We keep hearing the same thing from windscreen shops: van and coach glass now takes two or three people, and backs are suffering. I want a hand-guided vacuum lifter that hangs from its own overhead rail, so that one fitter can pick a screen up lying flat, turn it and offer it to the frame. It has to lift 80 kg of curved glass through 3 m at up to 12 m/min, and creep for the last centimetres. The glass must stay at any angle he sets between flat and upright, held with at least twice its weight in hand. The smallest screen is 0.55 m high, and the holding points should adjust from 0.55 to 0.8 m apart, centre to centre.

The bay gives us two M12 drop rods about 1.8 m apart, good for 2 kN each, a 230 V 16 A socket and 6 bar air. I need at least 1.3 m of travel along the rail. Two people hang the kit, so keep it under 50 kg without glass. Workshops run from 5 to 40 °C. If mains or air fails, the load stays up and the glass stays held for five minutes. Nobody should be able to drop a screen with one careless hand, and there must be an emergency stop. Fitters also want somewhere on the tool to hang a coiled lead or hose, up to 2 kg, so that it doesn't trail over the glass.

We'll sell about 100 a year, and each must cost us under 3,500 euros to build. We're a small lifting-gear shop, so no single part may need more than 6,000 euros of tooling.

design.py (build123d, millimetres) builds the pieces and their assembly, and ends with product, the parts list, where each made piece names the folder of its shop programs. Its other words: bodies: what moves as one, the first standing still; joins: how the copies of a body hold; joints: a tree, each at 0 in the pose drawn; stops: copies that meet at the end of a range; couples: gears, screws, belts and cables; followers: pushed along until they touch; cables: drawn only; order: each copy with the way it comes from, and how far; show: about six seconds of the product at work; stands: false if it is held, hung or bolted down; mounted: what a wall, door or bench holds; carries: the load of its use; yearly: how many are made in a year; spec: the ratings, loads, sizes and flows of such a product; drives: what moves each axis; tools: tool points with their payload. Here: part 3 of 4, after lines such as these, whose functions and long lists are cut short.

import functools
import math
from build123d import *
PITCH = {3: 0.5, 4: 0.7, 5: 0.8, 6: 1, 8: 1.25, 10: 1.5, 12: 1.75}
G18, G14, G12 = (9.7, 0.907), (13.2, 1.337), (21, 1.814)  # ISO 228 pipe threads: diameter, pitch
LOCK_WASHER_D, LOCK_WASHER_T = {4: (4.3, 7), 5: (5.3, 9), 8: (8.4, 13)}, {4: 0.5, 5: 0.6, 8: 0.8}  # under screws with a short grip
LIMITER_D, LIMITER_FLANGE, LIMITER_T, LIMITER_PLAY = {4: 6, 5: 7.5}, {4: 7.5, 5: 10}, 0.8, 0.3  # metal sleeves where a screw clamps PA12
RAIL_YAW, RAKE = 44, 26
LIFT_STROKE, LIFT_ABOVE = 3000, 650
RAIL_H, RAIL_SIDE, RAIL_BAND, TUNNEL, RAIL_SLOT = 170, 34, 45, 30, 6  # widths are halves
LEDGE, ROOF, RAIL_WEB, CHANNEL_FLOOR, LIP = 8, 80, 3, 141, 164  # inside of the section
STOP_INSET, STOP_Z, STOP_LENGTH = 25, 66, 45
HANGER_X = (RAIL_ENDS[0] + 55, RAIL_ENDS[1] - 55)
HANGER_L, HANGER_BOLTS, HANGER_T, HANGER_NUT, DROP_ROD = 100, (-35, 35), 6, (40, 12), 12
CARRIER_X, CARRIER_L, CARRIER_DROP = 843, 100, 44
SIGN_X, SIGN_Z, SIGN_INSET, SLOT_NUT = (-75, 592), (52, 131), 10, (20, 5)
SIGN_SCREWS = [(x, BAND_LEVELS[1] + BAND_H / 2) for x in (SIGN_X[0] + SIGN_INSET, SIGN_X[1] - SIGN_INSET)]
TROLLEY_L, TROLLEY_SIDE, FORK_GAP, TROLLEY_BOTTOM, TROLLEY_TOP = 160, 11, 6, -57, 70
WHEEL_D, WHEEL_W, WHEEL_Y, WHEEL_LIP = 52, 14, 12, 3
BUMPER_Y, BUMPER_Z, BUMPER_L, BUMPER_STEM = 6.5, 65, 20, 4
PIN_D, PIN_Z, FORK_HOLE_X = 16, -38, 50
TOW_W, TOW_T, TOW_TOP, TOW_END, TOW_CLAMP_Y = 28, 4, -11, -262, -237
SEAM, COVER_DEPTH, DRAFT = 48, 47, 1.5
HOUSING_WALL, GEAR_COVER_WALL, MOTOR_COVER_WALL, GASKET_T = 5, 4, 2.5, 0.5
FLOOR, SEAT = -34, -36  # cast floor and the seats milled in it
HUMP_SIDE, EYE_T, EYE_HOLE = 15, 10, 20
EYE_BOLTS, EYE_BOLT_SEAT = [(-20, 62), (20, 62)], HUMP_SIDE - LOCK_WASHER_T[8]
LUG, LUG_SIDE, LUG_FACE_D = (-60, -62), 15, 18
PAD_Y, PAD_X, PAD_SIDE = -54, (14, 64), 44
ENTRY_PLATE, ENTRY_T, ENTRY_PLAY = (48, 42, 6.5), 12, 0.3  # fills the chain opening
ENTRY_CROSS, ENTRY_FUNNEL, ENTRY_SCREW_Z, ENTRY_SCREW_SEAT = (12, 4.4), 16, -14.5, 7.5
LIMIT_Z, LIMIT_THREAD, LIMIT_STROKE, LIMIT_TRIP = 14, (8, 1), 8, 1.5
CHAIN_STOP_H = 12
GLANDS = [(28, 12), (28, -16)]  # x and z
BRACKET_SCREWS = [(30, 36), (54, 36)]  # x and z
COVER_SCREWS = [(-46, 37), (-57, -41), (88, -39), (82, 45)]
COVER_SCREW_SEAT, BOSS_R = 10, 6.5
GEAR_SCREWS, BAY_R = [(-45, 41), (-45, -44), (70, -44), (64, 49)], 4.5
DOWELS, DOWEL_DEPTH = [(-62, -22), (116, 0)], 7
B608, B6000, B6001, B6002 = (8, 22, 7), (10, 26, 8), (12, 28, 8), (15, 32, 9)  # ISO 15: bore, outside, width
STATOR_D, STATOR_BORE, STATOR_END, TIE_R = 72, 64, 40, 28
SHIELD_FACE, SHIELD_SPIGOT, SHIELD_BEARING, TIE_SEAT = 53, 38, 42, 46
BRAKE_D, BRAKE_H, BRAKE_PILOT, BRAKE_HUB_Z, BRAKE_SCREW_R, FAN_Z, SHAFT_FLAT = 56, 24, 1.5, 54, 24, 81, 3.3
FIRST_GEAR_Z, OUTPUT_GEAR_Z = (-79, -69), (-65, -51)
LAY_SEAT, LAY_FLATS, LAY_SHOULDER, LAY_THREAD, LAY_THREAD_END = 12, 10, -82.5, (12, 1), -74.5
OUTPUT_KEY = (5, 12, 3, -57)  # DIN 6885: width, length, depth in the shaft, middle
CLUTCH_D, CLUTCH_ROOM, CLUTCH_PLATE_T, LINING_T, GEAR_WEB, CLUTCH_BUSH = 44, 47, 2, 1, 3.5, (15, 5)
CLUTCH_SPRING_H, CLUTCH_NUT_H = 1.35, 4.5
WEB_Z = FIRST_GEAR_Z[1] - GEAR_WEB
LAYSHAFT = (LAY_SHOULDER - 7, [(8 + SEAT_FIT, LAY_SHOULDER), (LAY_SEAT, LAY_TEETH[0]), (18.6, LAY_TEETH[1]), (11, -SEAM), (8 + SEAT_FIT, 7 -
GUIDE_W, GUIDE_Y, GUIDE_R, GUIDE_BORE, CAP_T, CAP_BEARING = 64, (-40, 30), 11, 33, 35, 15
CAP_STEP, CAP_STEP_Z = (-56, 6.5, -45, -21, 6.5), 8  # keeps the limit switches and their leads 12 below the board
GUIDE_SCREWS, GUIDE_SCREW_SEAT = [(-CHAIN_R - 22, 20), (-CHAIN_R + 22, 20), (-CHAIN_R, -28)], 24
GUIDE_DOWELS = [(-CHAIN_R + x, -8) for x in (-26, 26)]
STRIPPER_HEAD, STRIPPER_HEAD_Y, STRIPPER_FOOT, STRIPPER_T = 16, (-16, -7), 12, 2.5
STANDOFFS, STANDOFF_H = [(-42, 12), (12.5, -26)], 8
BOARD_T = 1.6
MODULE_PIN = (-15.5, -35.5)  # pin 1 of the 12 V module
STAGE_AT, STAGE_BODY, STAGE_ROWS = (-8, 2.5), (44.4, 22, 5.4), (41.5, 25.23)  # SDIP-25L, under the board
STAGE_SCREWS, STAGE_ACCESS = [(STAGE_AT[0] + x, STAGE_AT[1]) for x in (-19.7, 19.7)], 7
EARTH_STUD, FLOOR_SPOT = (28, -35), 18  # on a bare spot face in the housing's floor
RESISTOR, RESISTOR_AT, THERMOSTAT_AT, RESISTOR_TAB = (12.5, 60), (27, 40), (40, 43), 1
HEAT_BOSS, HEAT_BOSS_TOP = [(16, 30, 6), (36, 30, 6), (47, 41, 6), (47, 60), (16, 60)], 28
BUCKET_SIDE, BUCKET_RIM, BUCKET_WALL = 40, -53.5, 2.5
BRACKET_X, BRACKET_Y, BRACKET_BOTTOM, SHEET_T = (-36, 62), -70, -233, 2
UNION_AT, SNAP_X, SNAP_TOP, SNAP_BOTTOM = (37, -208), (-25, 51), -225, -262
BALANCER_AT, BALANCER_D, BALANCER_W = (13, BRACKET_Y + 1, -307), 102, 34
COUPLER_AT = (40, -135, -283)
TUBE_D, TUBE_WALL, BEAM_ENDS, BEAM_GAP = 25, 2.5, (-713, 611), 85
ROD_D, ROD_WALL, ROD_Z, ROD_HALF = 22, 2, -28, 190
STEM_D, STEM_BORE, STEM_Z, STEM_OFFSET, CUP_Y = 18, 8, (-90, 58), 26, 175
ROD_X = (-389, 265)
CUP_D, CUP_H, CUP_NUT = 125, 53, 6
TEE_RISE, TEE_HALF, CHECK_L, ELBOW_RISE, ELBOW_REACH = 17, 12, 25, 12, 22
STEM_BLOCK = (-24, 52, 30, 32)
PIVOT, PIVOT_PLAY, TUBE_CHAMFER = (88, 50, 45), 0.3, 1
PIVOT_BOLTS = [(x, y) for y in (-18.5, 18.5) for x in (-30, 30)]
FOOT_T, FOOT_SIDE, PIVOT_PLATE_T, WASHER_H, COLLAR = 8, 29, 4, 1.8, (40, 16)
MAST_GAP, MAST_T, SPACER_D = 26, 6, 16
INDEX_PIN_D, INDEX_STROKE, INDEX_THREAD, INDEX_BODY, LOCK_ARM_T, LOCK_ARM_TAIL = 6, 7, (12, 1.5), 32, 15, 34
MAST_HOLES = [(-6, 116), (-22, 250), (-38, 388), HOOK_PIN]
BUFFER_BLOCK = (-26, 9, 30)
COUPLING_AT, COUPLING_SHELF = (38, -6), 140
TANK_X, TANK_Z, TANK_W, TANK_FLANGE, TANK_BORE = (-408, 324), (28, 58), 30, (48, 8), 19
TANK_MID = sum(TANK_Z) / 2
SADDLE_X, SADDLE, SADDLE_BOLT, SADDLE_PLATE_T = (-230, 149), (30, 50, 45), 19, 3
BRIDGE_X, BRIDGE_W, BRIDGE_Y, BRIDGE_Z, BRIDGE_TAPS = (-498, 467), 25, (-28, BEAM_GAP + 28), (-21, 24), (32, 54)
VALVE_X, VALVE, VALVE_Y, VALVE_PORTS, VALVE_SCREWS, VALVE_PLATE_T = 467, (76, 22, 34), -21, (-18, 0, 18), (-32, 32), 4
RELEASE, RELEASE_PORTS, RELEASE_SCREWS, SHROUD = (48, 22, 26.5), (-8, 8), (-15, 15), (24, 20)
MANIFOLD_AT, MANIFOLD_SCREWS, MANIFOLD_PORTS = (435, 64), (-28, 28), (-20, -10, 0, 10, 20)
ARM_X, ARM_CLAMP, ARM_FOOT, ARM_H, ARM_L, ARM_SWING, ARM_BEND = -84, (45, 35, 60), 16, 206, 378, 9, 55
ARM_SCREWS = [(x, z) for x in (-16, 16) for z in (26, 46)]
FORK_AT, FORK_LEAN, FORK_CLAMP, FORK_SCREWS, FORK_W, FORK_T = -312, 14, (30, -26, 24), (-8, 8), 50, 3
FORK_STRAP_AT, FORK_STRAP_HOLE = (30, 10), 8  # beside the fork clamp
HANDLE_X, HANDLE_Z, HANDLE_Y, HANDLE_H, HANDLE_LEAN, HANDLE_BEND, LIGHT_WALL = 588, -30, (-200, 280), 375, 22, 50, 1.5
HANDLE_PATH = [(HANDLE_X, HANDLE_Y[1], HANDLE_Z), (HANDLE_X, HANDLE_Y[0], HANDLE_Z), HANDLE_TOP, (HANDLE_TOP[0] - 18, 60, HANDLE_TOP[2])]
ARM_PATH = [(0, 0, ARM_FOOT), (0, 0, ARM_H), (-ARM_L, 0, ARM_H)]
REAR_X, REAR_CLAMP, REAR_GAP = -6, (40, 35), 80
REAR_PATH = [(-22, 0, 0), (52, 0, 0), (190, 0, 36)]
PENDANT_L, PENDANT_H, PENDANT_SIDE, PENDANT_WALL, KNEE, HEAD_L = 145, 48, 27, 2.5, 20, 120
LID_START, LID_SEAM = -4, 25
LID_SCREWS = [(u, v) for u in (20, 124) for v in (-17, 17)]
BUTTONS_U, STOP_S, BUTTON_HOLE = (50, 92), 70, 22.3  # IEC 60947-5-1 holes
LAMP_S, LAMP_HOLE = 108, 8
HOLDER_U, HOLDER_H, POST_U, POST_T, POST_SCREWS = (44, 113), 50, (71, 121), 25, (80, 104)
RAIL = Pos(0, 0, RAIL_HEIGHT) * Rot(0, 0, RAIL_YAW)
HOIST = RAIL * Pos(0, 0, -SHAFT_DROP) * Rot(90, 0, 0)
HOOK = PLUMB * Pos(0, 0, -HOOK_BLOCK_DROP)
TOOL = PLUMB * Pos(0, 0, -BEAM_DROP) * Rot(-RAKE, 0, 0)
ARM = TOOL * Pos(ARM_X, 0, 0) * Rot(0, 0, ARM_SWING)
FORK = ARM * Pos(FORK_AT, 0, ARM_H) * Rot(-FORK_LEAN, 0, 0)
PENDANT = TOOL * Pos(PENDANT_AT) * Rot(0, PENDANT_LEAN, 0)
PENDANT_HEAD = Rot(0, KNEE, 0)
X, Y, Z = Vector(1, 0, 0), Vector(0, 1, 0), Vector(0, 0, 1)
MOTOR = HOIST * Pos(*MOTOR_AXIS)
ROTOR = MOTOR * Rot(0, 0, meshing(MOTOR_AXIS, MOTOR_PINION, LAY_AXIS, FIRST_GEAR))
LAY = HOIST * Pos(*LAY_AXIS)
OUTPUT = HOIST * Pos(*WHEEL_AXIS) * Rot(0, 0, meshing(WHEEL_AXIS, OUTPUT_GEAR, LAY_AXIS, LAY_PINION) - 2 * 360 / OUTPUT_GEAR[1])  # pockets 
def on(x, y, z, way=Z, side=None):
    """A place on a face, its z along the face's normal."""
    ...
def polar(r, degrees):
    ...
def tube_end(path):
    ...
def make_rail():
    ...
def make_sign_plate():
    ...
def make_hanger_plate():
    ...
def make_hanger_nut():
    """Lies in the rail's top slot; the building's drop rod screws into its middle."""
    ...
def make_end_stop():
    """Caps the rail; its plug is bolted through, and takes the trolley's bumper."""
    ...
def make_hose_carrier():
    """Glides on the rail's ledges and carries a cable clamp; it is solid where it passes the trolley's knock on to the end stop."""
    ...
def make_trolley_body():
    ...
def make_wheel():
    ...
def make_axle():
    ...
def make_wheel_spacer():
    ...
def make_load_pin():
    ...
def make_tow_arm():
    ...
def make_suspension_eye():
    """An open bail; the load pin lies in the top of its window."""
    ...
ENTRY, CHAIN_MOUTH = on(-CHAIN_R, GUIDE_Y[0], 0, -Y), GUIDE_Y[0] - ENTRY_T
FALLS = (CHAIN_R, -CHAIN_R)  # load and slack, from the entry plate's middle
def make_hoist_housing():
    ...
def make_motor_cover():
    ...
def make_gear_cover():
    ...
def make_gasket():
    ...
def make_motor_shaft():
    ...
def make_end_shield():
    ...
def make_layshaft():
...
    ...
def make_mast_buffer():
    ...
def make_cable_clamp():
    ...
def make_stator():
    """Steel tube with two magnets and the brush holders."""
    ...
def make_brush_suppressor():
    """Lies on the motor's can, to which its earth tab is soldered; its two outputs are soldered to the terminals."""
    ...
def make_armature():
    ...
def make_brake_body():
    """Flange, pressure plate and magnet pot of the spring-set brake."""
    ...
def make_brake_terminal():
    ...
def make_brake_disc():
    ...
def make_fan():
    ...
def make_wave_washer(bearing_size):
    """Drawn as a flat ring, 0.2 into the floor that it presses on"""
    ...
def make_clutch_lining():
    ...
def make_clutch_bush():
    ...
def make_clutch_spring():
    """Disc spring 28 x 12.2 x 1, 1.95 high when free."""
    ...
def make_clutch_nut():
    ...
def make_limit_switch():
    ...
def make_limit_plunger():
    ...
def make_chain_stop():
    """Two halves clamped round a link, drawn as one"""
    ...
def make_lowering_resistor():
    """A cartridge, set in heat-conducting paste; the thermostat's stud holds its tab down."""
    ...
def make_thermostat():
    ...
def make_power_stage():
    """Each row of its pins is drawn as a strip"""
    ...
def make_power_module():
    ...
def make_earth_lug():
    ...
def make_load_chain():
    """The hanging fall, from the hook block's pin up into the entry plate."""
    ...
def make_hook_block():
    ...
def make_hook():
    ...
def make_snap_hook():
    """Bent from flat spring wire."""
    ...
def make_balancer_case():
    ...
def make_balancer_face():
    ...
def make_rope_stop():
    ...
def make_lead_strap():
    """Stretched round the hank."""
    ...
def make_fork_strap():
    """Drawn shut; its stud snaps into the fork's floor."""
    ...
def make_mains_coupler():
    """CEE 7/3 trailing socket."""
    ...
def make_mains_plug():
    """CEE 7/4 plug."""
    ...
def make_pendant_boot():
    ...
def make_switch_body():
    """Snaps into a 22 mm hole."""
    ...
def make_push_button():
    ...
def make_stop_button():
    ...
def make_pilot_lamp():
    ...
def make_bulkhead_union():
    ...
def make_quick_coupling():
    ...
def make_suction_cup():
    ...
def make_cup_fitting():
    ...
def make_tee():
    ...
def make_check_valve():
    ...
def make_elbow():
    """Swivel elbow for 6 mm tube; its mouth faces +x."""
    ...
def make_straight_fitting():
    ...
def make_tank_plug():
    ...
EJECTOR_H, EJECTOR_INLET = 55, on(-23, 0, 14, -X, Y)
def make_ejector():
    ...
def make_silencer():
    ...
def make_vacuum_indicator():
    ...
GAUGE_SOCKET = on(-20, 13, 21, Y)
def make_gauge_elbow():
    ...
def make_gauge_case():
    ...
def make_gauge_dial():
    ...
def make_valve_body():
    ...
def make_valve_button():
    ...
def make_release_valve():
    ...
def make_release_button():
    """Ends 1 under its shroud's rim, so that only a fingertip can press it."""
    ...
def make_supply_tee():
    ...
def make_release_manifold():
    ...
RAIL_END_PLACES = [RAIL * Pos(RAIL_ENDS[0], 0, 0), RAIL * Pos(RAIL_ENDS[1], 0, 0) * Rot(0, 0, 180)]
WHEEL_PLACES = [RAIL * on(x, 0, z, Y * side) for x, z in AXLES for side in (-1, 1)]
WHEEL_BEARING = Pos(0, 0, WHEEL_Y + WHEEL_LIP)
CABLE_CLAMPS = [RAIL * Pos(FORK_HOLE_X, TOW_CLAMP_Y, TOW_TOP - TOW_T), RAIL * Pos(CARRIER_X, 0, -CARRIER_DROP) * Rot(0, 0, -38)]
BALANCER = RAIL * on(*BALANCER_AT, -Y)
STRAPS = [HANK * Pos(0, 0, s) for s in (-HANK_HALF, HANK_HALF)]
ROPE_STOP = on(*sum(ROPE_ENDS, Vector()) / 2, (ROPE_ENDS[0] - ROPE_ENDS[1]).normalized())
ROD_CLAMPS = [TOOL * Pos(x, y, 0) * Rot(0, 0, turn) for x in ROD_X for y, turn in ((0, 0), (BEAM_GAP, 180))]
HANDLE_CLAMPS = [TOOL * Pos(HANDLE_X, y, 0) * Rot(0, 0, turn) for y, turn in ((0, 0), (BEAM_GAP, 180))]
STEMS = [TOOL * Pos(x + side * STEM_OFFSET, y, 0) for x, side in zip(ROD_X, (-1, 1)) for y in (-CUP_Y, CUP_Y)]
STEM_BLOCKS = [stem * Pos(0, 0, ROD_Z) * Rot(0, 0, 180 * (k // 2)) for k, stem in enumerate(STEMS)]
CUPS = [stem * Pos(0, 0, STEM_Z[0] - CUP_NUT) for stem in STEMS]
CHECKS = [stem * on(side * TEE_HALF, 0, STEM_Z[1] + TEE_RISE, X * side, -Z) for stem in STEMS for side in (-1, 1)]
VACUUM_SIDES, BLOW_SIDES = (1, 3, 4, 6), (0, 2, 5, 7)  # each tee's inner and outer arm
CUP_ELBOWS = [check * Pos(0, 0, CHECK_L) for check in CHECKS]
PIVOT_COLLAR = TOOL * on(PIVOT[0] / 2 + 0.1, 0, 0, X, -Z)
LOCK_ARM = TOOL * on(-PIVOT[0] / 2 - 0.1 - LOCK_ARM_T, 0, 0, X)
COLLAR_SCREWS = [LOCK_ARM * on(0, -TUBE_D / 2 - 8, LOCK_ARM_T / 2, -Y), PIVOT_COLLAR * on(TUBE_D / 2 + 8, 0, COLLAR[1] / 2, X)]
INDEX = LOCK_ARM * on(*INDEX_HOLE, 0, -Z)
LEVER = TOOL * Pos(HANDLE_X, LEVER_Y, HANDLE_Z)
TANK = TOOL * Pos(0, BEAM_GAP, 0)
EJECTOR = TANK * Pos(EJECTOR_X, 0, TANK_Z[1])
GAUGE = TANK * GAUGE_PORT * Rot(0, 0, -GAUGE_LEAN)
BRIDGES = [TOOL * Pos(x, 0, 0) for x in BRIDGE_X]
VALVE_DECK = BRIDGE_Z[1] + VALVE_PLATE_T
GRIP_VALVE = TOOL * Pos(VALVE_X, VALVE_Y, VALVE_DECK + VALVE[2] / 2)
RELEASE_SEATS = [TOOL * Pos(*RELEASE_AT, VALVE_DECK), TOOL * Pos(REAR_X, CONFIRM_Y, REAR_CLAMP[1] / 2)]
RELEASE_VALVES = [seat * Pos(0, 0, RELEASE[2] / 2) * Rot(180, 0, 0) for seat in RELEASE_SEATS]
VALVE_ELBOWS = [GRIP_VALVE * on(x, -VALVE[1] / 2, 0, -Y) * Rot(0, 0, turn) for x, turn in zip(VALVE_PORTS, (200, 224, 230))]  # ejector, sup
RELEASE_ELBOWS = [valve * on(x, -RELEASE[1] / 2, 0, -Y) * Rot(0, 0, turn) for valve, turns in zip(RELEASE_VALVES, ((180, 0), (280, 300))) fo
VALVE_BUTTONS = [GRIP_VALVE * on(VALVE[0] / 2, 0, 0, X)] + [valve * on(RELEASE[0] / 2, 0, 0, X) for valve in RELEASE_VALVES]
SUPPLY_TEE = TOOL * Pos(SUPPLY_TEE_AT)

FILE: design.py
MANIFOLD = TOOL * Pos(*MANIFOLD_AT, VALVE_DECK)
REAR = TANK * Pos(REAR_X, 0, 0)
REAR_HANDLE = REAR * Pos(0, REAR_GAP, 0)
COUPLING = TOOL * Pos(*COUPLING_AT, COUPLING_SHELF)
UNION = RAIL * on(UNION_AT[0], BRACKET_Y, UNION_AT[1], -Y)
SWITCHES = [PENDANT * PENDANT_HEAD * Pos(-STOP_S, 0, PENDANT_H)] + [PENDANT * Pos(u, 0, PENDANT_H) for u in BUTTONS_U]
LAMP = PENDANT * PENDANT_HEAD * Pos(-LAMP_S, 0, PENDANT_H)
BOOT = PENDANT * NECK_END
BRAKE_TERMINAL = MOTOR * Pos(0, 0, SHIELD_FACE) * Rot(0, 0, 205)
LIMIT_SWITCHES = [HOIST * ENTRY * Pos(x, LIMIT_Z) for x in FALLS]
# The stop on the load fall trips the upper limit while the mast is still under balancer and coupler
UPPER_STOP = HOIST * on(0, CHAIN_MOUTH - LIMIT_STROKE + LIMIT_TRIP - LIFT_ABOVE - CHAIN_STOP_H, 0, Y)
CHAIN_END = HOIST * on(-120, -174, 0, X)
LOWERING = HOIST * Pos(*RESISTOR_AT, HEAT_BOSS_TOP)
THERMOSTAT = HOIST * Pos(*THERMOSTAT_AT, HEAT_BOSS_TOP + RESISTOR_TAB)
CLUTCH_FACES = [LAY * on(0, 0, FIRST_GEAR_Z[1]), LAY * on(0, 0, WEB_Z, -Z)]
CLUTCH_SPRING = CLUTCH_FACES[1] * Pos(0, 0, LINING_T + CLUTCH_PLATE_T)
PIVOT_WASHERS = [TOOL * on(x, y, -PIVOT[2] / 2 - PIVOT_PLATE_T, -Z) for x, y in PIVOT_BOLTS]
BOARD = HOIST * Pos(0, 0, CAP_T + STANDOFF_H)
EYE_SEATS = [HOIST * Pos(x, y, EYE_BOLT_SEAT) for x, y in EYE_BOLTS]
COVER_SEATS = [HOIST * Pos(x, y, SEAM + COVER_SCREW_SEAT) for x, y in COVER_SCREWS]
BRACKET_SEATS = [HOIST * on(x, PAD_Y - SHEET_T, z, -Y) for x, z in BRACKET_SCREWS]
PLATE_SEATS = [bridge * Pos(0, y, BRIDGE_Z[1] + t) for bridge, t in zip(BRIDGES, (SHEET_T, VALVE_PLATE_T)) for y in BRIDGE_TAPS]
FORK_SEATS = [FORK * Pos(0, y, FORK_CLAMP[2] + FORK_T) for y in FORK_SCREWS]
HOLDER_SEATS = [PENDANT * Pos(u, 0, PENDANT_WALL) for u in POST_SCREWS]
SUNK = Pos(0, 0, -5)  # a clamp screw's head in its counterbore


def each(piece, places):
    return [place * piece for place in places]


def above(seats, height):
    return [seat * Pos(0, 0, height) for seat in seats]


if __name__ == "__main__":
    assembly = Compound(children=[
        RAIL * make_rail(),  # Rail-1
        *each(make_hanger_nut(), [RAIL * Pos(x, 0, LIP - HANGER_NUT[1]) for x in HANGER_X]),  # Hanger nut
        *each(make_hanger_plate(), [RAIL * Pos(x, 0, RAIL_H) for x in HANGER_X]),  # Hanger plate
        *each(make_hex_bolt(10, 25), [RAIL * Pos(x + dx, 0, RAIL_H + HANGER_T) for x in HANGER_X for dx in HANGER_BOLTS]),  # Hanger bolt
        RAIL * on(0, -RAIL_BAND, 0, -Y) * make_sign_plate(),  # Sign plate-1
        *each(make_slot_nut(), [RAIL * on(x, RAIL_WEB - RAIL_BAND, z, Y) for x, z in SIGN_SCREWS]),  # Slot nut
        *each(make_button_screw(5, 10), [RAIL * on(x, -RAIL_BAND - SHEET_T, z, -Y) for x, z in SIGN_SCREWS]),  # Sign screw
        *each(make_end_stop(), RAIL_END_PLACES),  # End stop
        *each(make_hex_bolt(10, 80), [end * on(STOP_INSET, -RAIL_SIDE, STOP_Z, -Y) for end in RAIL_END_PLACES]),  # Stop bolt
        *each(make_nut(10, 8.4, 3), [end * on(STOP_INSET, RAIL_SIDE, STOP_Z, Y) for end in RAIL_END_PLACES]),  # Stop nut
        RAIL * Pos(CARRIER_X, 0, 0) * make_hose_carrier(),  # Hose carrier-1
        RAIL * on(CARRIER_X, 0, -CARRIER_DROP, -Z) * make_insert(),  # Carrier insert-1
        *each(make_cable_clamp(), CABLE_CLAMPS),  # Cable clamp

        RAIL * make_trolley_body(),  # Trolley body-1
        *each(make_axle(), WHEEL_PLACES[::2]),  # Axle
        *each(make_wheel_spacer(), [place * Pos(0, 0, TROLLEY_SIDE) for place in WHEEL_PLACES]),  # Wheel spacer
        *each(make_wheel(), [place * Pos(0, 0, WHEEL_Y) for place in WHEEL_PLACES]),  # Wheel
        *each(make_inner_ring(*B6001), [place * WHEEL_BEARING for place in WHEEL_PLACES]),  # Wheel bearing inner
        *each(make_outer_ring(*B6001), [place * WHEEL_BEARING for place in WHEEL_PLACES]),  # Wheel bearing outer
        *each(make_e_clip(9, 18.5, 1.1), [place * WHEEL_BEARING * Pos(0, 0, B6001[2]) * Rot(0, 0, -90 * side) for place, side in zip(WHEEL_PLACES, (1, -1) * 3)]),  # Axle clip
        *each(make_bumper(), [RAIL * on(side * TROLLEY_L / 2, -side * BUMPER_Y, BUMPER_Z, X * side) for side in (-1, 1)]),  # Bumper
        RAIL * on(0, 0, PIN_Z, -Y) * make_load_pin(),  # Load pin-1
        RAIL * on(0, TROLLEY_SIDE + 0.25, PIN_Z, Y) * make_e_clip(12, 23, 1.3),  # Pin clip-1
        RAIL * Pos(FORK_HOLE_X, 0, 0) * make_tow_arm(),  # Tow arm-1
        RAIL * on(FORK_HOLE_X, -TROLLEY_SIDE - TOW_T, PIN_Z, -Y) * make_hex_bolt(8, 20),  # Tow bolt-1
        RAIL * on(FORK_HOLE_X, -FORK_GAP, PIN_Z, Y) * make_nut(8, 6.8, 2.4),  # Tow nut-1
        CABLE_CLAMPS[0] * Pos(0, 0, TOW_T) * make_nut(6, 5.2, 1.8),  # Cable clamp nut-1

        HOIST * make_hoist_housing(),  # Hoist housing-1
        HOIST * Pos(0, 0, -EYE_T / 2) * make_suspension_eye(),  # Suspension eye-1
        *each(make_lock_washer(8), EYE_SEATS),  # Eye lock washer
        *each(make_cap_screw(8, 30), above(EYE_SEATS, LOCK_WASHER_T[8])),  # Eye screw
        HOIST * Pos(0, 0, SEAM) * make_motor_cover(),  # Motor cover-1
        HOIST * Pos(0, 0, -SEAM - GASKET_T) * make_gasket(),  # Gasket-1
        HOIST * Pos(0, 0, -SEAM - GASKET_T) * make_gear_cover(),  # Gear cover-1
        *each(make_dowel(), [HOIST * Pos(x, y, z - 6) for spots, z in ((DOWELS, -SEAM), (GUIDE_DOWELS, 0)) for x, y in spots]),  # Dowel
        *each(make_limiter(4, COVER_SCREW_SEAT), COVER_SEATS),  # Cover sleeve
        *each(make_cap_screw(4, 20), above(COVER_SEATS, LIMITER_T)),  # Cover screw
        *each(make_cap_screw(4, 20), [HOIST * on(x, y, -SEAM - GASKET_T - COVER_SCREW_SEAT, -Z) for x, y in GEAR_SCREWS]),  # Cover screw
        MOTOR * make_stator(),  # Stator-1
        MOTOR * make_brush_suppressor(),  # Brush suppressor-1
        ROTOR * make_armature(),  # Armature-1
        ROTOR * make_motor_shaft(),  # Motor shaft-1
        MOTOR * Pos(0, 0, SEAT - B6001[2]) * make_inner_ring(*B6001),  # Drive bearing inner-1
        MOTOR * Pos(0, 0, SEAT - B6001[2]) * make_outer_ring(*B6001),  # Drive bearing outer-1
        MOTOR * Pos(0, 0, SHIELD_BEARING) * make_inner_ring(*B6000),  # Shield bearing inner-1
        MOTOR * Pos(0, 0, SHIELD_BEARING) * make_outer_ring(*B6000),  # Shield bearing outer-1
        MOTOR * Pos(0, 0, SHIELD_BEARING + B6000[2]) * make_wave_washer(B6000),  # Motor wave washer-1
        MOTOR * make_end_shield(),  # End shield-1
        *each(make_cap_screw(4, 90), [MOTOR * Pos(0, y, TIE_SEAT) for y in (-TIE_R, TIE_R)]),  # Tie screw
        MOTOR * Pos(0, 0, SHIELD_FACE) * make_brake_body(),  # Brake body-1
        BRAKE_TERMINAL * make_brake_terminal(),  # Brake terminal-1
        ROTOR * Pos(0, 0, SHIELD_FACE) * make_brake_disc(),  # Brake disc-1
        *each(make_cap_screw(3, 30), [MOTOR * Pos(*polar(BRAKE_SCREW_R, 120 * k), SHIELD_FACE + BRAKE_H) for k in range(3)]),  # Brake screw
        ROTOR * Pos(0, 0, FAN_Z) * make_fan(),  # Fan-1
        LAY * make_layshaft(),  # Layshaft-1
        LAY * make_first_gear(),  # First gear-1
        CLUTCH_FACES[0] * on(0, 0, LINING_T, -Z) * make_clutch_bush(),  # Clutch bush-1
        *each(make_clutch_lining(), CLUTCH_FACES),  # Clutch lining
        *each(make_clutch_plate(), [face * Pos(0, 0, LINING_T) for face in CLUTCH_FACES]),  # Clutch plate
        CLUTCH_SPRING * make_clutch_spring(),  # Clutch spring-1
        CLUTCH_SPRING * Pos(0, 0, CLUTCH_SPRING_H) * make_clutch_nut(),  # Clutch nut-1
        LAY * on(0, 0, LAYSHAFT[0], -Z) * make_wave_washer(B608),  # Layshaft wave washer-1
        *each(make_inner_ring(*B608), [LAY * Pos(0, 0, z) for z in (-SEAM, LAYSHAFT[0])]),  # Layshaft bearing inner
        *each(make_outer_ring(*B608), [LAY * Pos(0, 0, z) for z in (-SEAM, LAYSHAFT[0])]),  # Layshaft bearing outer
        OUTPUT * make_chain_wheel(),  # Chain wheel-1
        OUTPUT * make_output_gear(),  # Output gear-1
        OUTPUT * make_key(B6002[0], *OUTPUT_KEY),  # Output key-1
        OUTPUT * Pos(0, 0, OUTPUT_GEAR_Z[1]) * make_gear_spacer(),  # Gear spacer-1
        OUTPUT * on(0, 0, OUTPUT_GEAR_Z[0], -Z) * make_e_clip(12, 23, 1.3),  # Gear clip-1
        *each(make_inner_ring(*B6002), [OUTPUT * Pos(0, 0, z) for z in (SEAT - B6002[2], CAP_BEARING)]),  # Output bearing inner
        *each(make_outer_ring(*B6002), [OUTPUT * Pos(0, 0, z) for z in (SEAT - B6002[2], CAP_BEARING)]),  # Output bearing outer
        OUTPUT * Pos(0, 0, CAP_BEARING + B6002[2]) * make_wave_washer(B6002),  # Output wave washer-1
        HOIST * make_chain_guide(),  # Chain guide-1
        HOIST * make_guide_cap(),  # Guide cap-1
        HOIST * Pos(0, 0, -STRIPPER_T / 2) * make_chain_stripper(),  # Chain stripper-1
        *each(make_cap_screw(6, 70), [HOIST * Pos(x, y, GUIDE_SCREW_SEAT) for x, y in GUIDE_SCREWS[:2]]),  # Guide screw
        HOIST * Pos(*GUIDE_SCREWS[2], CAP_STEP_Z) * make_cap_screw(6, 55),  # Short guide screw-1
        HOIST * ENTRY * make_entry_plate(),  # Entry plate-1
        *each(make_cap_screw(4, 16), [HOIST * ENTRY * Pos(x, ENTRY_SCREW_Z, ENTRY_SCREW_SEAT) for x in FALLS]),  # Entry screw
        *each(make_limit_switch(), LIMIT_SWITCHES),  # Limit switch
        *each(make_limit_plunger(), LIMIT_SWITCHES),  # Limit plunger
        HOIST * Pos(*EARTH_STUD, SEAT) * make_earth_lug(),  # Earth lug-1

        HOIST * Pos(*EARTH_STUD, SEAT + 0.8) * make_cap_screw(4, 10),  # Earth screw-1
        LOWERING * make_lowering_resistor(),  # Lowering resistor-1
        THERMOSTAT * make_thermostat(),  # Thermostat-1
        *each(make_chain_stop(), [CHAIN_END, UPPER_STOP]),  # Chain stop
        *each(make_standoff(), [HOIST * Pos(x, y, CAP_T) for x, y in STANDOFFS]),  # Standoff
        BOARD * make_control_board(),  # Control board-1
        BOARD * Pos(*MODULE_PIN, BOARD_T) * make_power_module(),  # Power module-1
        HOIST * Pos(*STAGE_AT, CAP_T) * make_power_stage(),  # Power stage-1
        *each(make_cap_screw(3, 10), [HOIST * Pos(x, y, CAP_T + STAGE_BODY[2]) for x, y in STAGE_SCREWS]),  # Stage screw
        *each(make_cap_screw(3, 6), [BOARD * Pos(x, y, BOARD_T) for x, y in STANDOFFS]),  # Board screw
        *each(make_gland(), [HOIST * on(x, PAD_Y, z, -Y) for x, z in GLANDS]),  # Gland
        HOIST * make_chain_bucket(),  # Chain bucket-1
        HOIST * Pos(*LUG, BUCKET_SIDE) * make_hex_bolt(8, 90),  # Bucket bolt-1
        HOIST * on(*LUG, -BUCKET_SIDE, -Z) * make_nut(8, 6.8, 2.4),  # Bucket nut-1
        RAIL * make_hose_bracket(),  # Hose bracket-1
        *each(make_lock_washer(5), BRACKET_SEATS),  # Bracket lock washer
        *each(make_cap_screw(5, 12), above(BRACKET_SEATS, LOCK_WASHER_T[5])),  # Bracket screw
        UNION * make_bulkhead_union(),  # Bulkhead union-1
        *each(make_nut(14, 7), [place * on(0, 0, -SHEET_T, -Z) for place in (UNION, COUPLING)]),  # Bulkhead nut
        *each(make_snap_hook(), [RAIL * Pos(x, BALANCER_AT[1], (SNAP_TOP + SNAP_BOTTOM) / 2) * Rot(0, 0, 90) for x in SNAP_X]),  # Snap hook
        BALANCER * make_balancer_case(),  # Balancer case-1
        BALANCER * make_balancer_face(),  # Balancer face-1
        ROPE_STOP * make_rope_stop(),  # Rope stop-1
        *each(make_lead_strap(), STRAPS),  # Lead strap
        RAIL * Pos(COUPLER_AT) * make_mains_coupler(),  # Mains coupler-1
        RAIL * Pos(COUPLER_AT) * make_mains_plug(),  # Mains plug-1

        HOOK * Rot(0, 0, RAIL_YAW) * make_load_chain(),  # Load chain-1
        HOOK * Rot(0, 0, RAIL_YAW) * make_hook_block(),  # Hook block-1
        HOOK * make_hook(),  # Hook-1
        *each(make_mast_plate(), [TOOL * on(x, 0, 0, X) for x in (-MAST_FACE, MAST_GAP / 2)]),  # Mast plate
        TOOL * Pos(0, 0, PIVOT[2] / 2) * make_mast_foot(),  # Mast foot-1
        TOOL * on(1 - PIVOT[0] / 2, 0, 0, X) * make_index_plate(),  # Index plate-1
        *each(make_mast_spacer(), [TOOL * on(-MAST_GAP / 2, *MAST_HOLES[k], X) for k in (0, 2, 3)]),  # Mast spacer
        TOOL * Pos(0, *MAST_HOLES[1]) * make_buffer_block(),  # Buffer block-1
        TOOL * Pos(0, *MAST_HOLES[1]) * on(0, BUFFER_BLOCK[0], 0, -Y) * make_mast_buffer(),  # Mast buffer-1
        *each(make_button_screw(8, 50), [TOOL * on(MAST_FACE + SHEET_T * (k == 0), *at, X) for k, at in enumerate(MAST_HOLES)]),  # Mast screw
        *each(make_nut(8, 6.8, 2.4), [TOOL * on(-MAST_FACE, *at, -X) for at in MAST_HOLES]),  # Mast nut
        TOOL * Pos(0, COUPLING_AT[1], 0) * make_coupling_bracket(),  # Coupling bracket-1
        COUPLING * make_quick_coupling(),  # Quick coupling-1
        TOOL * make_pivot_block(),  # Pivot block-1
        TOOL * Pos(0, 0, -PIVOT[2] / 2 - PIVOT_PLATE_T) * make_pivot_plate(),  # Pivot plate-1
        *each(make_spring_washer(), PIVOT_WASHERS),  # Pivot washer
        *each(make_hex_bolt(6, 60), [washer * Pos(0, 0, WASHER_H) for washer in PIVOT_WASHERS]),  # Pivot bolt

        *each(make_beam_tube(), [TOOL * on(BEAM_ENDS[0], y, 0, X) for y in (0, BEAM_GAP)]),  # Beam tube
        *each(make_tube_plug(TUBE_D, TUBE_WALL), [TOOL * on(x, y, 0, way) for y in (0, BEAM_GAP) for x, way in zip(BEAM_ENDS, (-X, X))]),  # Beam plug
        PIVOT_COLLAR * make_collar(),  # Collar-1
        LOCK_ARM * make_lock_arm(),  # Lock arm-1
        *each(make_set_screw(), COLLAR_SCREWS),  # Collar screw
        INDEX * make_index_plunger(),  # Index plunger-1
        INDEX * make_index_pin(),  # Index pin-1
        LEVER * make_lever_bracket(),  # Lever bracket-1
        LEVER * make_tilt_lever(),  # Tilt lever-1
        *each(make_rod_clamp(), ROD_CLAMPS),  # Rod clamp
        *each(make_cap_screw(6, 30), [clamp * screw * SUNK for clamp in ROD_CLAMPS for screw in cross_clamp_screws(ROD_D, ROD_Z)]),  # Rod clamp screw
        *each(make_cross_rod(), [TOOL * on(x, -ROD_HALF, ROD_Z, Y) for x in ROD_X]),  # Cross rod
        *each(make_tube_plug(ROD_D, ROD_WALL), [TOOL * on(x, side * ROD_HALF, ROD_Z, Y * side) for x in ROD_X for side in (-1, 1)] + [ARM * tube_end(ARM_PATH)]),  # Rod plug
        *each(make_stem_block(), STEM_BLOCKS),  # Stem block
        *each(make_cap_screw(6, 25), [place * screw for place in STEM_BLOCKS for screw in (STEM_PINCH * SUNK, ROD_PINCH * Pos(0, 0, 25 - STEM_BLOCK[3]))]),  # Stem block screw
        *each(make_cup_stem(), STEMS),  # Cup stem
        *each(make_suction_cup(), CUPS),  # Suction cup
        *each(make_cup_fitting(), CUPS),  # Cup fitting
        *each(make_tee(), [stem * Pos(0, 0, STEM_Z[1]) for stem in STEMS]),  # Tee
        *each(make_check_valve(), [CHECKS[k] for k in VACUUM_SIDES]),  # Check valve
        *each(make_check_valve(), [CHECKS[k] for k in BLOW_SIDES]),  # Blow valve
        *each(make_elbow(), CUP_ELBOWS + VALVE_ELBOWS + RELEASE_ELBOWS + [EJECTOR * EJECTOR_INLET]),  # Elbow

        TANK * make_vacuum_tank(),  # Vacuum tank-1
        *each(make_tank_plug(), [TANK * on(x, 0, TANK_MID, way) for x, way in zip(TANK_X, (-X, X))]),  # Tank plug
        *each(make_straight_fitting(), [TANK * port for port in TANK_PORTS]),  # Straight fitting
        EJECTOR * make_ejector(),  # Ejector-1
        EJECTOR * Pos(0, 0, EJECTOR_H) * make_silencer(),  # Silencer-1
        TANK * INDICATOR_PORT * make_vacuum_indicator(),  # Vacuum indicator-1
        GAUGE * make_gauge_elbow(),  # Gauge elbow-1
        GAUGE * GAUGE_SOCKET * make_gauge_case(),  # Gauge case-1
        GAUGE * GAUGE_SOCKET * make_gauge_dial(),  # Gauge dial-1
        *each(make_saddle(), [TANK * Pos(x, 0, 0) for x in SADDLE_X]),  # Saddle
        *each(make_saddle_plate(), [TANK * on(x, 0, TANK_Z[0] - SADDLE[2], -Z) for x in SADDLE_X]),  # Saddle plate
        *each(make_cap_screw(6, 55), [TANK * on(x, y, TANK_Z[0] - SADDLE[2] - SADDLE_PLATE_T, -Z) for x in SADDLE_X for y in (-SADDLE_BOLT, SADDLE_BOLT)]),  # Saddle screw
        BRIDGES[0] * make_bridge(),  # Black bridge-1
        BRIDGES[1] * make_bridge(),  # Valve bridge-1
        *each(make_cap_screw(6, 35), [bridge * screw * SUNK for bridge in BRIDGES for screw in BRIDGE_PINCHES]),  # Bridge screw
        BRIDGES[0] * Pos(0, 0, BRIDGE_Z[1]) * make_guard_plate(),  # Guard plate-1
        BRIDGES[1] * Pos(0, 0, BRIDGE_Z[1]) * make_valve_plate(),  # Valve plate-1
        *each(make_lock_washer(5), PLATE_SEATS),  # Plate lock washer
        *each(make_button_screw(5, 12), above(PLATE_SEATS, LOCK_WASHER_T[5])),  # Plate screw
        GRIP_VALVE * make_valve_body(),  # Valve body-1
        VALVE_BUTTONS[0] * make_valve_button(),  # Valve button-1
        *each(make_cap_screw(4, 40), [GRIP_VALVE * Pos(x, 0, VALVE[2] / 2) for x in VALVE_SCREWS]),  # Valve screw
        *each(make_release_valve(), RELEASE_VALVES),  # Release valve
        *each(make_release_button(), VALVE_BUTTONS[1:]),  # Release button
        *each(make_cap_screw(4, 30), [RELEASE_SEATS[0] * Pos(x, 0, RELEASE[2]) for x in RELEASE_SCREWS]),  # Release screw
        *each(make_cap_screw(4, 35), [RELEASE_SEATS[1] * Pos(x, 0, RELEASE[2]) for x in RELEASE_SCREWS]),  # Confirm screw
        SUPPLY_TEE * make_supply_tee(),  # Supply tee-1
        MANIFOLD * make_release_manifold(),  # Release manifold-1
        *each(make_cap_screw(4, 20), [MANIFOLD * Pos(0, y, 14) for y in MANIFOLD_SCREWS]),  # Manifold screw

        TOOL * Pos(ARM_X, 0, 0) * make_arm_clamp(),  # Arm clamp-1
        *each(make_cap_screw(5, 30), [TOOL * on(ARM_X + x, -ARM_CLAMP[1] / 2, z, -Y) * SUNK for x, z in ARM_SCREWS]),  # Arm screw
        ARM * make_bent_arm(),  # Bent arm-1
        FORK * make_fork_clamp(),  # Fork clamp-1
        FORK * FORK_PINCH * SUNK * make_cap_screw(6, 25),  # Fork clamp screw-1
        FORK * Pos(0, 0, FORK_CLAMP[2]) * make_fork(),  # Fork-1
        FORK * Pos(*FORK_STRAP_AT, FORK_CLAMP[2] + FORK_T) * make_fork_strap(),  # Fork strap-1
        *each(make_lock_washer(4), FORK_SEATS),  # Fork lock washer
        *each(make_button_screw(4, 10), above(FORK_SEATS, LOCK_WASHER_T[4])),  # Fork screw
        *each(make_handle_clamp(), HANDLE_CLAMPS),  # Handle clamp
        *each(make_cap_screw(6, 30), [clamp * screw * SUNK for clamp in HANDLE_CLAMPS for screw in cross_clamp_screws(TUBE_D, HANDLE_Z)]),  # Handle clamp screw
        TOOL * make_handle(),  # Handle-1
        REAR * make_rear_clamp(),  # Rear clamp-1
        *each(make_cap_screw(6, 30), [REAR * screw * SUNK for screw in REAR_PINCHES]),  # Rear clamp screw
        REAR_HANDLE * make_rear_handle(),  # Rear handle-1
        REAR_HANDLE * tube_end(REAR_PATH[::-1]) * make_tube_plug(TUBE_D, LIGHT_WALL),  # Handle plug-1
        *each(make_grip(), [TOOL * tube_end(HANDLE_PATH), TOOL * tube_end(HANDLE_PATH[::-1]), REAR_HANDLE * tube_end(REAR_PATH)]),  # Grip
        PENDANT * make_holder_post(),  # Holder post-1
        PENDANT * POST_PINCH * SUNK * make_cap_screw(6, 30),  # Post screw-1
        PENDANT * make_pendant_holder(),  # Pendant holder-1
        PENDANT * make_pendant_body(),  # Pendant body-1
        *each(make_limiter(5, PENDANT_WALL), HOLDER_SEATS),  # Holder sleeve
        *each(make_button_screw(5, 16), above(HOLDER_SEATS, LIMITER_T)),  # Holder screw
        BOOT * make_pendant_boot(),  # Pendant boot-1
        PENDANT * make_pendant_lid(),  # Pendant lid-1
        *each(make_lid_screw(), [PENDANT * Pos(u, v, LID_SEAM + 16) for u, v in LID_SCREWS]),  # Lid screw
        SWITCHES[0] * make_switch_body(),  # Stop switch-1
        SWITCHES[0] * make_stop_button(),  # Stop button-1
        *each(make_switch_body(), SWITCHES[1:]),  # Hoist switch
        *each(make_push_button(), SWITCHES[1:]),  # Hoist button
        LAMP * make_pilot_lamp(),  # Pilot lamp-1
    ])


# ================================================================ product data
def point(place, x=0, y=0, z=0):
    return list((place * Pos(x, y, z)).position)


def way(place, direction=Z):
    return list(((place * Pos(direction)).position - place.position).normalized())


def copies(name, *numbers):
    return [f"{name}-{n}" for n in numbers]


def upto(name, count):
    return copies(name, *range(1, count + 1))


def one(*names):
    return [f"{name}-1" for name in names]


def bearing(name, n=1):
    return [f"{name} bearing inner-{n}", f"{name} bearing outer-{n}"]


def put(names, place=None, direction=Z, travel=60):
    step = {"put": [names] if isinstance(names, str) else names}
    return step | {"from": way(place, direction), "travel": travel} if place else step


def put_by(names, place, *moves):
    return {"put": names, "path": [list((place * Pos(move)).position - place.position) for move in moves]}


def group(name, *steps):
    return {"group": name, "steps": list(steps)}


def thread(size, place, length, male=True):
    d, pitch = size if isinstance(size, tuple) else (size, PITCH[size])
    return {"male": male, "d": d, "pitch": pitch, "from": point(place), "to": point(place, z=-length)}


def unit(name, finish, material, grams, *threads):
    return {"bought": name, "finish": finish, "material": material, "grams": grams} | ({"threads": list(threads)} if threads else {})


EXTRUDED, BAR, CAST = "aluminium 6063-T6", "aluminium 6061-T6", "aluminium A356"
MILD, STRONG, GEAR_STEEL, ACETAL = "mild steel S235", "structural steel S355", "case-hardening steel 16MnCr5", "acetal (POM)"
ANODISED, ZINC, BLACK, GREY, BLUE, NICKEL = "aluminium", "zinc steel", "black plastic", "#cfd0d4 paint", "#16409a paint", "nickel"
MADE = {
    "Rail": (EXTRUDED, ANODISED), "Sign plate": ("aluminium 5052-H32", "white paint"), "Hanger nut": (MILD, ZINC), "Hanger plate": (MILD, ZINC), "End stop": ("PA12", "light grey plastic"),
    "Hose carrier": ("PA12", BLACK), "Trolley body": (EXTRUDED, ANODISED), "Axle": ("stainless steel 303", "stainless steel"),
    "Wheel spacer": (BAR, "aluminium"), "Wheel": (ACETAL, BLACK), "Load pin": ("alloy steel 42CrMo4", ZINC), "Tow arm": (STRONG, ZINC),
    "Hoist housing": (CAST, BLUE), "Suspension eye": (STRONG, ZINC), "Motor cover": ("PA12", GREY), "Gasket": ("card", "dark grey plastic"),
    "Gear cover": (CAST, GREY), "Motor shaft": (GEAR_STEEL, "steel"), "End shield": (BAR, "aluminium"), "Layshaft": (GEAR_STEEL, "steel"),
    "First gear": (GEAR_STEEL, "steel"), "Chain wheel": (GEAR_STEEL, "steel"), "Output gear": (GEAR_STEEL, "steel"),
    "Clutch plate": (STRONG, "steel"), "Entry plate": (GEAR_STEEL, "blackened steel"), "Chain stripper": ("wear steel 450 HB", "blackened steel"),
    "Gear spacer": ("free-cutting steel 11SMnPb30", "steel"), "Chain guide": (BAR, "dark grey aluminium"), "Guide cap": (BAR, "dark grey aluminium"),
    "Control board": ("FR4", "green plastic"), "Chain bucket": ("PA12", BLACK), "Hose bracket": (STRONG, ZINC),
    "Mast plate": (STRONG, ZINC), "Mast foot": (STRONG, ZINC), "Mast spacer": ("stainless steel 303", "stainless steel"), "Buffer block": (BAR, ANODISED),
    "Coupling bracket": (STRONG, ZINC), "Pivot block": (ACETAL, BLACK), "Pivot plate": (MILD, ZINC), "Index plate": (STRONG, ZINC), "Lock arm": (STRONG, ZINC),
    "Beam tube": (STRONG, "chrome"), "Rod clamp": (BAR, ANODISED), "Cross rod": (STRONG, "chrome"), "Stem block": (BAR, ANODISED), "Cup stem": (BAR, ANODISED),
    "Vacuum tank": (EXTRUDED, ANODISED), "Saddle": (ACETAL, BLACK), "Saddle plate": (MILD, ZINC), "Guard plate": (STRONG, ZINC), "Valve plate": (MILD, ZINC),
    "Arm clamp": (BAR, ANODISED), "Bent arm": (STRONG, "chrome"), "Fork clamp": (BAR, ANODISED), "Fork": (STRONG, ZINC),
    "Handle clamp": (BAR, ANODISED), "Handle": (STRONG, "chrome"), "Rear clamp": (BAR, ANODISED), "Rear handle": (STRONG, "chrome"),
    "Holder post": (BAR, ANODISED), "Pendant holder": (STRONG, ZINC), "Pendant body": ("PA12", BLACK), "Pendant lid": ("PA12", "#f2b705 plastic"),
}
# Screws of the hoist, the hangers and the pivot go in with medium threadlocker; all bearings are sealed
STANDARD = {
    "Hanger bolt": "ISO4017 M10x25", "Stop bolt": "ISO4017 M10x80", "Stop nut": "ISO7040 M10", "Carrier insert": "INSERT M6x10",
    "Axle clip": "DIN6799 9", "Pin clip": "DIN6799 12", "Gear clip": "DIN6799 12", "Tow bolt": "ISO4017 M8x20", "Tow nut": "ISO7040 M8",
    "Cable clamp nut": "ISO7040 M6", "Dowel": "ISO2338 4x12", "Cover screw": "ISO4762 M4x20",
    "Tie screw": "ISO4762 M4x90", "Brake screw": "ISO4762 M3x30", "Guide screw": "ISO4762 M6x70", "Short guide screw": "ISO4762 M6x55", "Entry screw": "ISO4762 M4x16",
    "Earth screw": "ISO4762 M4x10", "Stage screw": "ISO4762 M3x10", "Board screw": "ISO4762 M3x6", "Gland": "GLAND M16", "Bucket bolt": "ISO4017 M8x90", "Bucket nut": "ISO7040 M8",
    "Bracket screw": "ISO4762 M5x12", "Bulkhead nut": "ISO4035 M14x1", "Mast screw": "ISO7380 M8x50", "Mast nut": "ISO7040 M8",
    "Pivot bolt": "ISO4017 M6x60", "Collar screw": "ISO4026 M8x8", "Rod clamp screw": "ISO4762 M6x30", "Stem block screw": "ISO4762 M6x25",
    "Saddle screw": "ISO4762 M6x55", "Bridge screw": "ISO4762 M6x35", "Plate screw": "ISO7380 M5x12", "Valve screw": "ISO4762 M4x40", "Release screw": "ISO4762 M4x30",
    "Confirm screw": "ISO4762 M4x35", "Manifold screw": "ISO4762 M4x20", "Arm screw": "ISO4762 M5x30", "Fork clamp screw": "ISO4762 M6x25", "Fork screw": "ISO7380 M4x10",
    "Handle clamp screw": "ISO4762 M6x30", "Rear clamp screw": "ISO4762 M6x30", "Post screw": "ISO4762 M6x30", "Holder screw": "ISO7380 M5x16",
    "Lid screw": "TAPPING 2.9x25", "Sign screw": "ISO7380 M5x10",
    **{f"{name} bearing {ring}": f"BEARING {size}" for name, size in (("Wheel", 6001), ("Drive", 6001), ("Shield", 6000), ("Layshaft", 608), ("Output", 6002)) for ring in ("inner", "outer")},
}
DC_MOTOR = "frameless permanent-magnet DC motor 200 V 450 W, 0.75 Nm at 3900 rpm"
BRAKE = "spring-applied brake 205 V DC 11 W, 1.5 Nm"
SWIVEL_HOOK = "swivel hook block 125 kg with thrust bearing, for 3 x 9 chain"
SPRING_BALANCER = "spring balancer 0.5 to 1.5 kg, 2.5 m rope"
CUP = "bellows suction cup 125 mm, polyurethane, G1/4 male"
VACUUM_GAUGE = "vacuum gauge 32 mm, 0 to -1 bar, G1/8 at the back"
HAND_VALVE = "push-button air valve 3/2, G1/8, 10 bar, detented, reset by pilot air"
SHROUDED_VALVE = "shrouded push-button air valve 3/2, normally shut, G1/8, 10 bar, spring return, free exhaust"
CABLE_PLUNGER = "cable-operated indexing plunger M12x1.5, hardened 6 mm pin, spring-engaged"
CABLE_LEVER = "Bowden lever with clamp for 25 mm tube, spring return"
LIMIT_SWITCH = "sealed plunger limit switch M8x1, 1 NC, 30 V 1 A, 8 mm stroke"
STOP_SWITCH = "emergency stop switch 22 mm, latching, 1 NC, 24 V 1 A"
HOIST_SWITCH = "two-step push-button switch 22 mm, 2 NO, 24 V 1 A"
CHECK_THREADS = thread(G18, Pos(), 7), thread(G18, Pos(0, 0, CHECK_L), 8, False)
# Every air fitting comes with a sealing ring under its shoulder, drawn as one with it
BOUGHT = {
    "Slot nut": unit("sliding nut M5 for a 10 mm profile slot", ZINC, "steel", 15, thread(5, Pos(0, 0, SLOT_NUT[1]), SLOT_NUT[1], False)),
    "Cable clamp": unit("ball-jointed cable clamp, two tiers, M6 stud", "brass", "PA6", 45, thread(6, Pos(0, 0, 11), 11)),
    "Bumper": unit("push-in rubber bumper 14 x 20", "black rubber", "rubber", 4),
    "Stator": unit(DC_MOTOR, "blackened steel", "steel", 800),
    "Armature": unit(DC_MOTOR, "copper", "steel", 620),
    "Brush suppressor": unit("potted suppression filter 250 V 3 A with solder tags: a 10 uH choke in each lead, 1 nF Y2 from each brush to the can", BLACK, "PBT-GF30", 9),
    "Brake body": unit(BRAKE, ZINC, "steel", 320),
    "Brake terminal": unit(BRAKE, BLACK, "PA6", 0.2),
    "Brake disc": unit(BRAKE, "dark grey paint", "steel", 30),
    "Fan": unit("push-on axial impeller 47 mm with clamping ring, for a flatted 8 mm shaft", BLACK, "PA6", 4),
    "Clutch bush": unit("sintered bronze bush 12 x 15 x 5", "bronze", "bronze", 2.5),
    "Clutch lining": unit("friction ring 44 x 15.2 x 1, sintered bronze, for use in grease", "bronze", "bronze", 9),
    "Clutch spring": unit("disc spring 28 x 12.2 x 1, 1140 N at 0.6", "blackened steel", "spring steel", 4),
    "Clutch nut": unit("self-locking slotted nut M12x1", "blackened steel", "steel", 8, thread(LAY_THREAD, Pos(0, 0, CLUTCH_NUT_H), CLUTCH_NUT_H, False)),
    **{f"{name} wave washer": unit(f"wave washer for a {size[1]} mm bearing bore, 1.5 high when free", "blackened steel", "spring steel", 0.5) | {"flexible": True}
       for name, size in (("Motor", B6000), ("Layshaft", B608), ("Output", B6002))},
    "Output key": unit("parallel key DIN 6885 A 5x5x12", "steel", "steel C45", 2),
    "Limit switch": unit(LIMIT_SWITCH, NICKEL, "brass", 10, thread(LIMIT_THREAD, Pos(0, 0, ENTRY_T), ENTRY_T)),
    "Limit plunger": unit(LIMIT_SWITCH, "stainless steel", "stainless steel 303", 2),
    "Power stage": unit("IGBT module STGIPS10C60-H, 600 V 10 A, insulated base", BLACK, "ceramic", 13),
    "Power module": unit("power supply module HLK-PM12, 230 V AC to 12 V DC, 3 W", BLACK, "PBT-GF30", 20),
    "Earth lug": unit("serrated right-angle ring terminal M4", "tin", "copper", 1),
    "Lowering resistor": unit("cartridge braking resistor 12.5 x 60 with tab, 400 ohm 400 W in a metal bore", "stainless steel", "stainless steel 304", 36),
    "Thermostat": unit("screw-in thermostat M4, opens at 80 C, 1 NC, 250 V 2 A", "aluminium", "aluminium", 2, thread(4, Pos(), 8)),
    "Chain stop": unit("clamp-on end stop for 3 x 9 chain", ZINC, "steel", 30),
    "Standoff": unit("hexagon spacer M3 x 8, male and female", "brass", "brass", 2, thread(3, Pos(), 6), thread(3, Pos(0, 0, STANDOFF_H), 6, False)),
    "Bulkhead union": unit("push-in bulkhead union 10 to 8 mm, M14x1", NICKEL, "brass", 35, thread((14, 1), Pos(), 14)),
    "Snap hook": unit("snap link 34 x 20 of flat wire", ZINC, "spring steel", 4),
    "Balancer case": unit(SPRING_BALANCER, ZINC, "steel", 480),
    "Balancer face": unit(SPRING_BALANCER, "#58b4dc paint", "steel", 40),
    "Rope stop": unit("rope stop ball 20 mm", "white plastic", "PA6", 5),
    "Lead strap": unit("elastic webbing strap 28 mm with buckle", BLACK, "fabric", 10),
    "Fork strap": unit("hook-and-loop strap 13 x 250 with snap-in stud, for an 8 mm hole in 3 mm sheet", BLACK, "PA6", 6),
    "Mains coupler": unit("trailing socket CEE 7/3, 250 V 16 A", "#cdc6c0 plastic", "PA6", 80),
    "Mains plug": unit("mains plug CEE 7/4, 250 V 16 A", BLACK, "PVC", 45),
    "Load chain": unit("load chain 3 x 9, EN 818-7", ZINC, "steel", 155),
    "Hook block": unit(SWIVEL_HOOK, ZINC, "steel", 265),
    "Hook": unit(SWIVEL_HOOK, BLUE, "steel", 210),
    "Pivot washer": unit("conical spring washer DIN 6796 M6", "blackened steel", "spring steel", 1.5),
    **{f"{name} lock washer": unit(f"serrated lock washer M{d}, {LOCK_WASHER_D[d][1]} x {LOCK_WASHER_T[d]}", ZINC, "spring steel", grams)
       for name, d, grams in (("Eye", 8, 0.5), ("Bracket", 5, 0.2), ("Plate", 5, 0.2), ("Fork", 4, 0.1))},
    "Cover sleeve": unit("flanged compression limiter for M4, 6 x 10", NICKEL, "brass", 1.2),
    "Holder sleeve": unit("flanged compression limiter for M5, 7.5 x 2.5", NICKEL, "brass", 0.8),
    "Mast buffer": unit("rubber buffer 26 x 16 with M6 stud", "black rubber", "rubber", 18, thread(6, Pos(), 10)),
    "Quick coupling": unit("bulkhead quick coupling DN 5 with plug, M14x1", NICKEL, "brass", 130, thread((14, 1), Pos(), 12)),
    "Beam plug": unit("ribbed tube cap for 25 x 2.5", BLACK, "TPE", 3),
    "Handle plug": unit("ribbed tube cap for 25 x 1.5", BLACK, "TPE", 3),
    "Rod plug": unit("ribbed tube cap for 22 x 2", BLACK, "TPE", 2),
    "Collar": unit("shaft collar DIN 705 A 25", ZINC, "steel", 90, thread(8, on(COLLAR[0] / 2, 0, COLLAR[1] / 2, X), 7.5, False)),
    "Suction cup": unit(CUP, "#1c2ba6 rubber", "rubber", 90),
    "Cup fitting": unit(CUP, "aluminium", "aluminium", 18, thread(G14, Pos(0, 0, CUP_NUT + 10), 10)),
    "Tee": unit("branch tee G1/8, male centre", NICKEL, "brass", 35, thread(G18, Pos(), 7), *(thread(G18, on(s * TEE_HALF, 0, TEE_RISE, X * s), 9, False) for s in (-1, 1))),
    "Check valve": unit("vacuum check valve G1/8, flow from the male end, opens at 0.02 bar", NICKEL, "brass", 25, *CHECK_THREADS),
    "Blow valve": unit("blow-off check valve G1/8, flow to the male end, opens at 2 bar", NICKEL, "brass", 25, *CHECK_THREADS),
    "Elbow": unit("push-in swivel elbow G1/8 for 6 mm tube", NICKEL, "brass", 18, thread(G18, Pos(), 6)),
    "Straight fitting": unit("push-in fitting G1/8 for 6 mm tube", NICKEL, "brass", 12, thread(G18, Pos(), 6)),
    "Tank plug": unit("blanking plug G1/2 with NBR ring", ZINC, "steel", 38, thread(G12, Pos(), 10)),
    "Ejector": unit("vacuum ejector with check valve, 6 bar, -85 kPa, G1/4", "white plastic", "acetal (POM)", 110, thread(G14, Pos(), 6), thread(G12, Pos(0, 0, EJECTOR_H), 12, False), thread(G18, EJECTOR_INLET, 8, False)),
    "Silencer": unit("exhaust silencer G1/2", "#2e2826 plastic", "HDPE", 22, thread(G12, Pos(), 10)),
    "Vacuum indicator": unit("pop-in vacuum indicator G1/8, -75 kPa", "#d6c31e plastic", "acetal (POM)", 4, thread(G18, Pos(), 6)),
    "Gauge elbow": unit("swivel gauge adapter G1/8", "aluminium", "aluminium", 65, thread(G18, Pos(), 6), thread(G18, GAUGE_SOCKET, 9, False)),
    "Gauge case": unit(VACUUM_GAUGE, BLACK, "brass", 40, thread(G18, Pos(), 7)),
    "Gauge dial": unit(VACUUM_GAUGE, "white paint", "aluminium", 2),
    "Valve body": unit(HAND_VALVE, "#9a9590 paint", "aluminium", 140, *(thread(G18, on(x, -VALVE[1] / 2, 0, -Y), 8, False) for x in VALVE_PORTS)),
    "Valve button": unit(HAND_VALVE, "grey plastic", "acetal (POM)", 5),
    "Release valve": unit(SHROUDED_VALVE, "#9a9590 paint", "aluminium", 80, *(thread(G18, on(x, -RELEASE[1] / 2, 0, -Y), 8, False) for x in RELEASE_PORTS)),
    "Release button": unit(SHROUDED_VALVE, "grey plastic", "acetal (POM)", 3),
    "Release manifold": unit("push-in distributor, one to five, 6 mm tube", BLACK, "PBT-GF30", 18),
    "Supply tee": unit("push-in tee for 6 mm tube", BLACK, "PBT-GF30", 5),
    "Index plunger": unit(CABLE_PLUNGER, ZINC, "steel", 32, thread(INDEX_THREAD, Pos(), LOCK_ARM_T)),
    "Index pin": unit(CABLE_PLUNGER, "steel", "bearing steel 100Cr6", 5),
    "Lever bracket": unit(CABLE_LEVER, "aluminium", "aluminium", 28),
    "Tilt lever": unit(CABLE_LEVER, "aluminium", "aluminium", 20),
    "Grip": unit("push-on handle grip 25 x 110", "black rubber", "rubber", 24),
    "Pendant boot": unit("cable grommet with bend protection and strain relief, for 8 mm", "black rubber", "rubber", 19),
    "Stop switch": unit(STOP_SWITCH, BLACK, "PA6", 22),
    "Stop button": unit(STOP_SWITCH, "#cf1820 plastic", "PA6", 12),
    "Hoist switch": unit(HOIST_SWITCH, BLACK, "PA6", 18),
    "Hoist button": unit(HOIST_SWITCH, "white plastic", "PA6", 3),
    "Pilot lamp": unit("snap-in LED pilot lamp 8 mm, 12 V 0.1 W", "#f2b705 plastic", "PC", 2),
}

BUTTON_BODIES = {"stop button": "Stop button-1", "up button": "Hoist button-1", "down button": "Hoist button-2",
                 "grip button": "Valve button-1", "release button": "Release button-1", "confirm button": "Release button-2"}
BUTTON_CASES = ["Stop switch-1", *upto("Hoist switch", 2), "Valve body-1", *upto("Release valve", 2)]
BUTTON_PLACES = SWITCHES + [button * Pos(0, 0, 12) for button in VALVE_BUTTONS]


def carrier(k):
    """The copies of one cup carrier, 0 or 1."""
    pair, four = (2 * k + 1, 2 * k + 2), range(4 * k + 1, 4 * k + 5)
    names = [f"Cross rod-{k + 1}"] + [c for name in ("Rod clamp", "Rod plug", "Stem block", "Cup stem", "Suction cup", "Cup fitting", "Tee", "Check valve", "Blow valve") for c in copies(name, *pair)]
    return names + [c for name in ("Rod clamp screw", "Stem block screw", "Elbow") for c in copies(name, *four)]


BODIES = {
    "rail": ["Rail-1"],
    "hose carrier": [*one("Hose carrier", "Carrier insert"), "Cable clamp-2"],
    "trolley": [*one("Trolley body", "Load pin", "Pin clip", "Tow arm", "Tow bolt", "Tow nut", "Cable clamp", "Cable clamp nut"), *upto("Axle", 3), *upto("Wheel spacer", 6),
                *upto("Wheel bearing inner", 6), *upto("Axle clip", 6), *upto("Bumper", 2)],
    **{f"wheel {n}": [f"Wheel-{n}", f"Wheel bearing outer-{n}"] for n in range(1, 7)},
    "hoist": [*one("Hoist housing", "Suspension eye", "Motor cover", "Gasket", "Gear cover", "Stator", "Brush suppressor", "Drive bearing outer", "Shield bearing outer", "End shield", "Brake body", "Brake terminal",
                   "Chain guide", "Guide cap", "Chain stripper", "Earth lug", "Earth screw", "Lowering resistor", "Thermostat", "Control board", "Power module", "Power stage",
                   "Short guide screw", "Entry plate", "Motor wave washer", "Layshaft wave washer", "Output wave washer", "Chain bucket", "Bucket bolt", "Bucket nut", "Hose bracket",
                   "Bulkhead union", "Bulkhead nut", "Balancer case", "Balancer face"),  # the balancer dangles on its snap hooks
              *(c for name in ("Eye screw", "Tie screw", "Layshaft bearing outer", "Output bearing outer", "Guide screw", "Entry screw", "Limit switch", "Standoff", "Board screw", "Stage screw",
                               "Gland", "Bracket screw", "Snap hook", "Eye lock washer", "Bracket lock washer") for c in upto(name, 2)),
              *upto("Brake screw", 3), *upto("Dowel", 4), *upto("Cover sleeve", 4), *upto("Cover screw", 8)],
    "upper limit": ["Limit plunger-1"],
    "lower limit": ["Limit plunger-2"],
    "chain end": one("Chain stop"),
    "coupler": one("Mains coupler", "Mains plug"),
    "strap 1": ["Lead strap-1"],
    "strap 2": ["Lead strap-2", "Rope stop-1"],  # the stop is clamped on the balancer's rope, which carries this strap
    "rotor": one("Motor shaft", "Armature", "Drive bearing inner", "Shield bearing inner", "Brake disc", "Fan"),
    "layshaft": [*one("Layshaft", "First gear", "Clutch bush", "Clutch spring", "Clutch nut"), *upto("Clutch lining", 2), *upto("Clutch plate", 2), *upto("Layshaft bearing inner", 2)],
    "chain wheel": [*one("Chain wheel", "Output gear", "Output key", "Gear spacer", "Gear clip"), *upto("Output bearing inner", 2)],
    "hook block": [*one("Hook block", "Load chain"), "Chain stop-2"],
    "hook": one("Hook"),
    "mast": [*one("Mast foot", "Index plate", "Buffer block", "Mast buffer", "Coupling bracket", "Quick coupling", "Pivot block", "Pivot plate"), "Bulkhead nut-2", *upto("Mast plate", 2),
             *upto("Mast spacer", 3), *upto("Mast screw", 4), *upto("Mast nut", 4), *upto("Pivot washer", 4), *upto("Pivot bolt", 4)],

    "beam": [*(c for name in ("Beam tube", "Collar screw", "Tank plug", "Saddle", "Saddle plate", "Release valve", "Valve screw", "Manifold screw", "Fork screw", "Handle clamp",
                              "Rear clamp screw", "Release screw", "Confirm screw", "Holder screw", "Holder sleeve", "Fork lock washer", "Hoist switch") for c in upto(name, 2)),
             *one("Vacuum tank", "Ejector", "Silencer", "Vacuum indicator", "Gauge elbow", "Gauge case", "Gauge dial", "Black bridge", "Valve bridge", "Guard plate", "Valve plate",
                  "Valve body", "Release manifold", "Arm clamp", "Bent arm", "Fork clamp", "Fork clamp screw", "Fork", "Fork strap", "Handle", "Rear clamp", "Rear handle", "Handle plug", "Holder post", "Post screw",
                  "Pendant holder", "Pendant body", "Pendant boot", "Pendant lid", "Stop switch", "Pilot lamp", "Collar", "Lock arm", "Index plunger", "Lever bracket", "Supply tee"),
             *(c for name in ("Beam plug", "Straight fitting", "Saddle screw", "Bridge screw", "Plate screw", "Plate lock washer", "Arm screw", "Handle clamp screw", "Lid screw") for c in upto(name, 4)),
             *copies("Elbow", *range(9, 17)), *upto("Grip", 3), "Rod plug-5"],
    "tilt lever": one("Tilt lever"),
    "index pin": one("Index pin"),
    "far carrier": carrier(0),
    "near carrier": carrier(1),
    **{name: [copy] for name, copy in BUTTON_BODIES.items()},
}
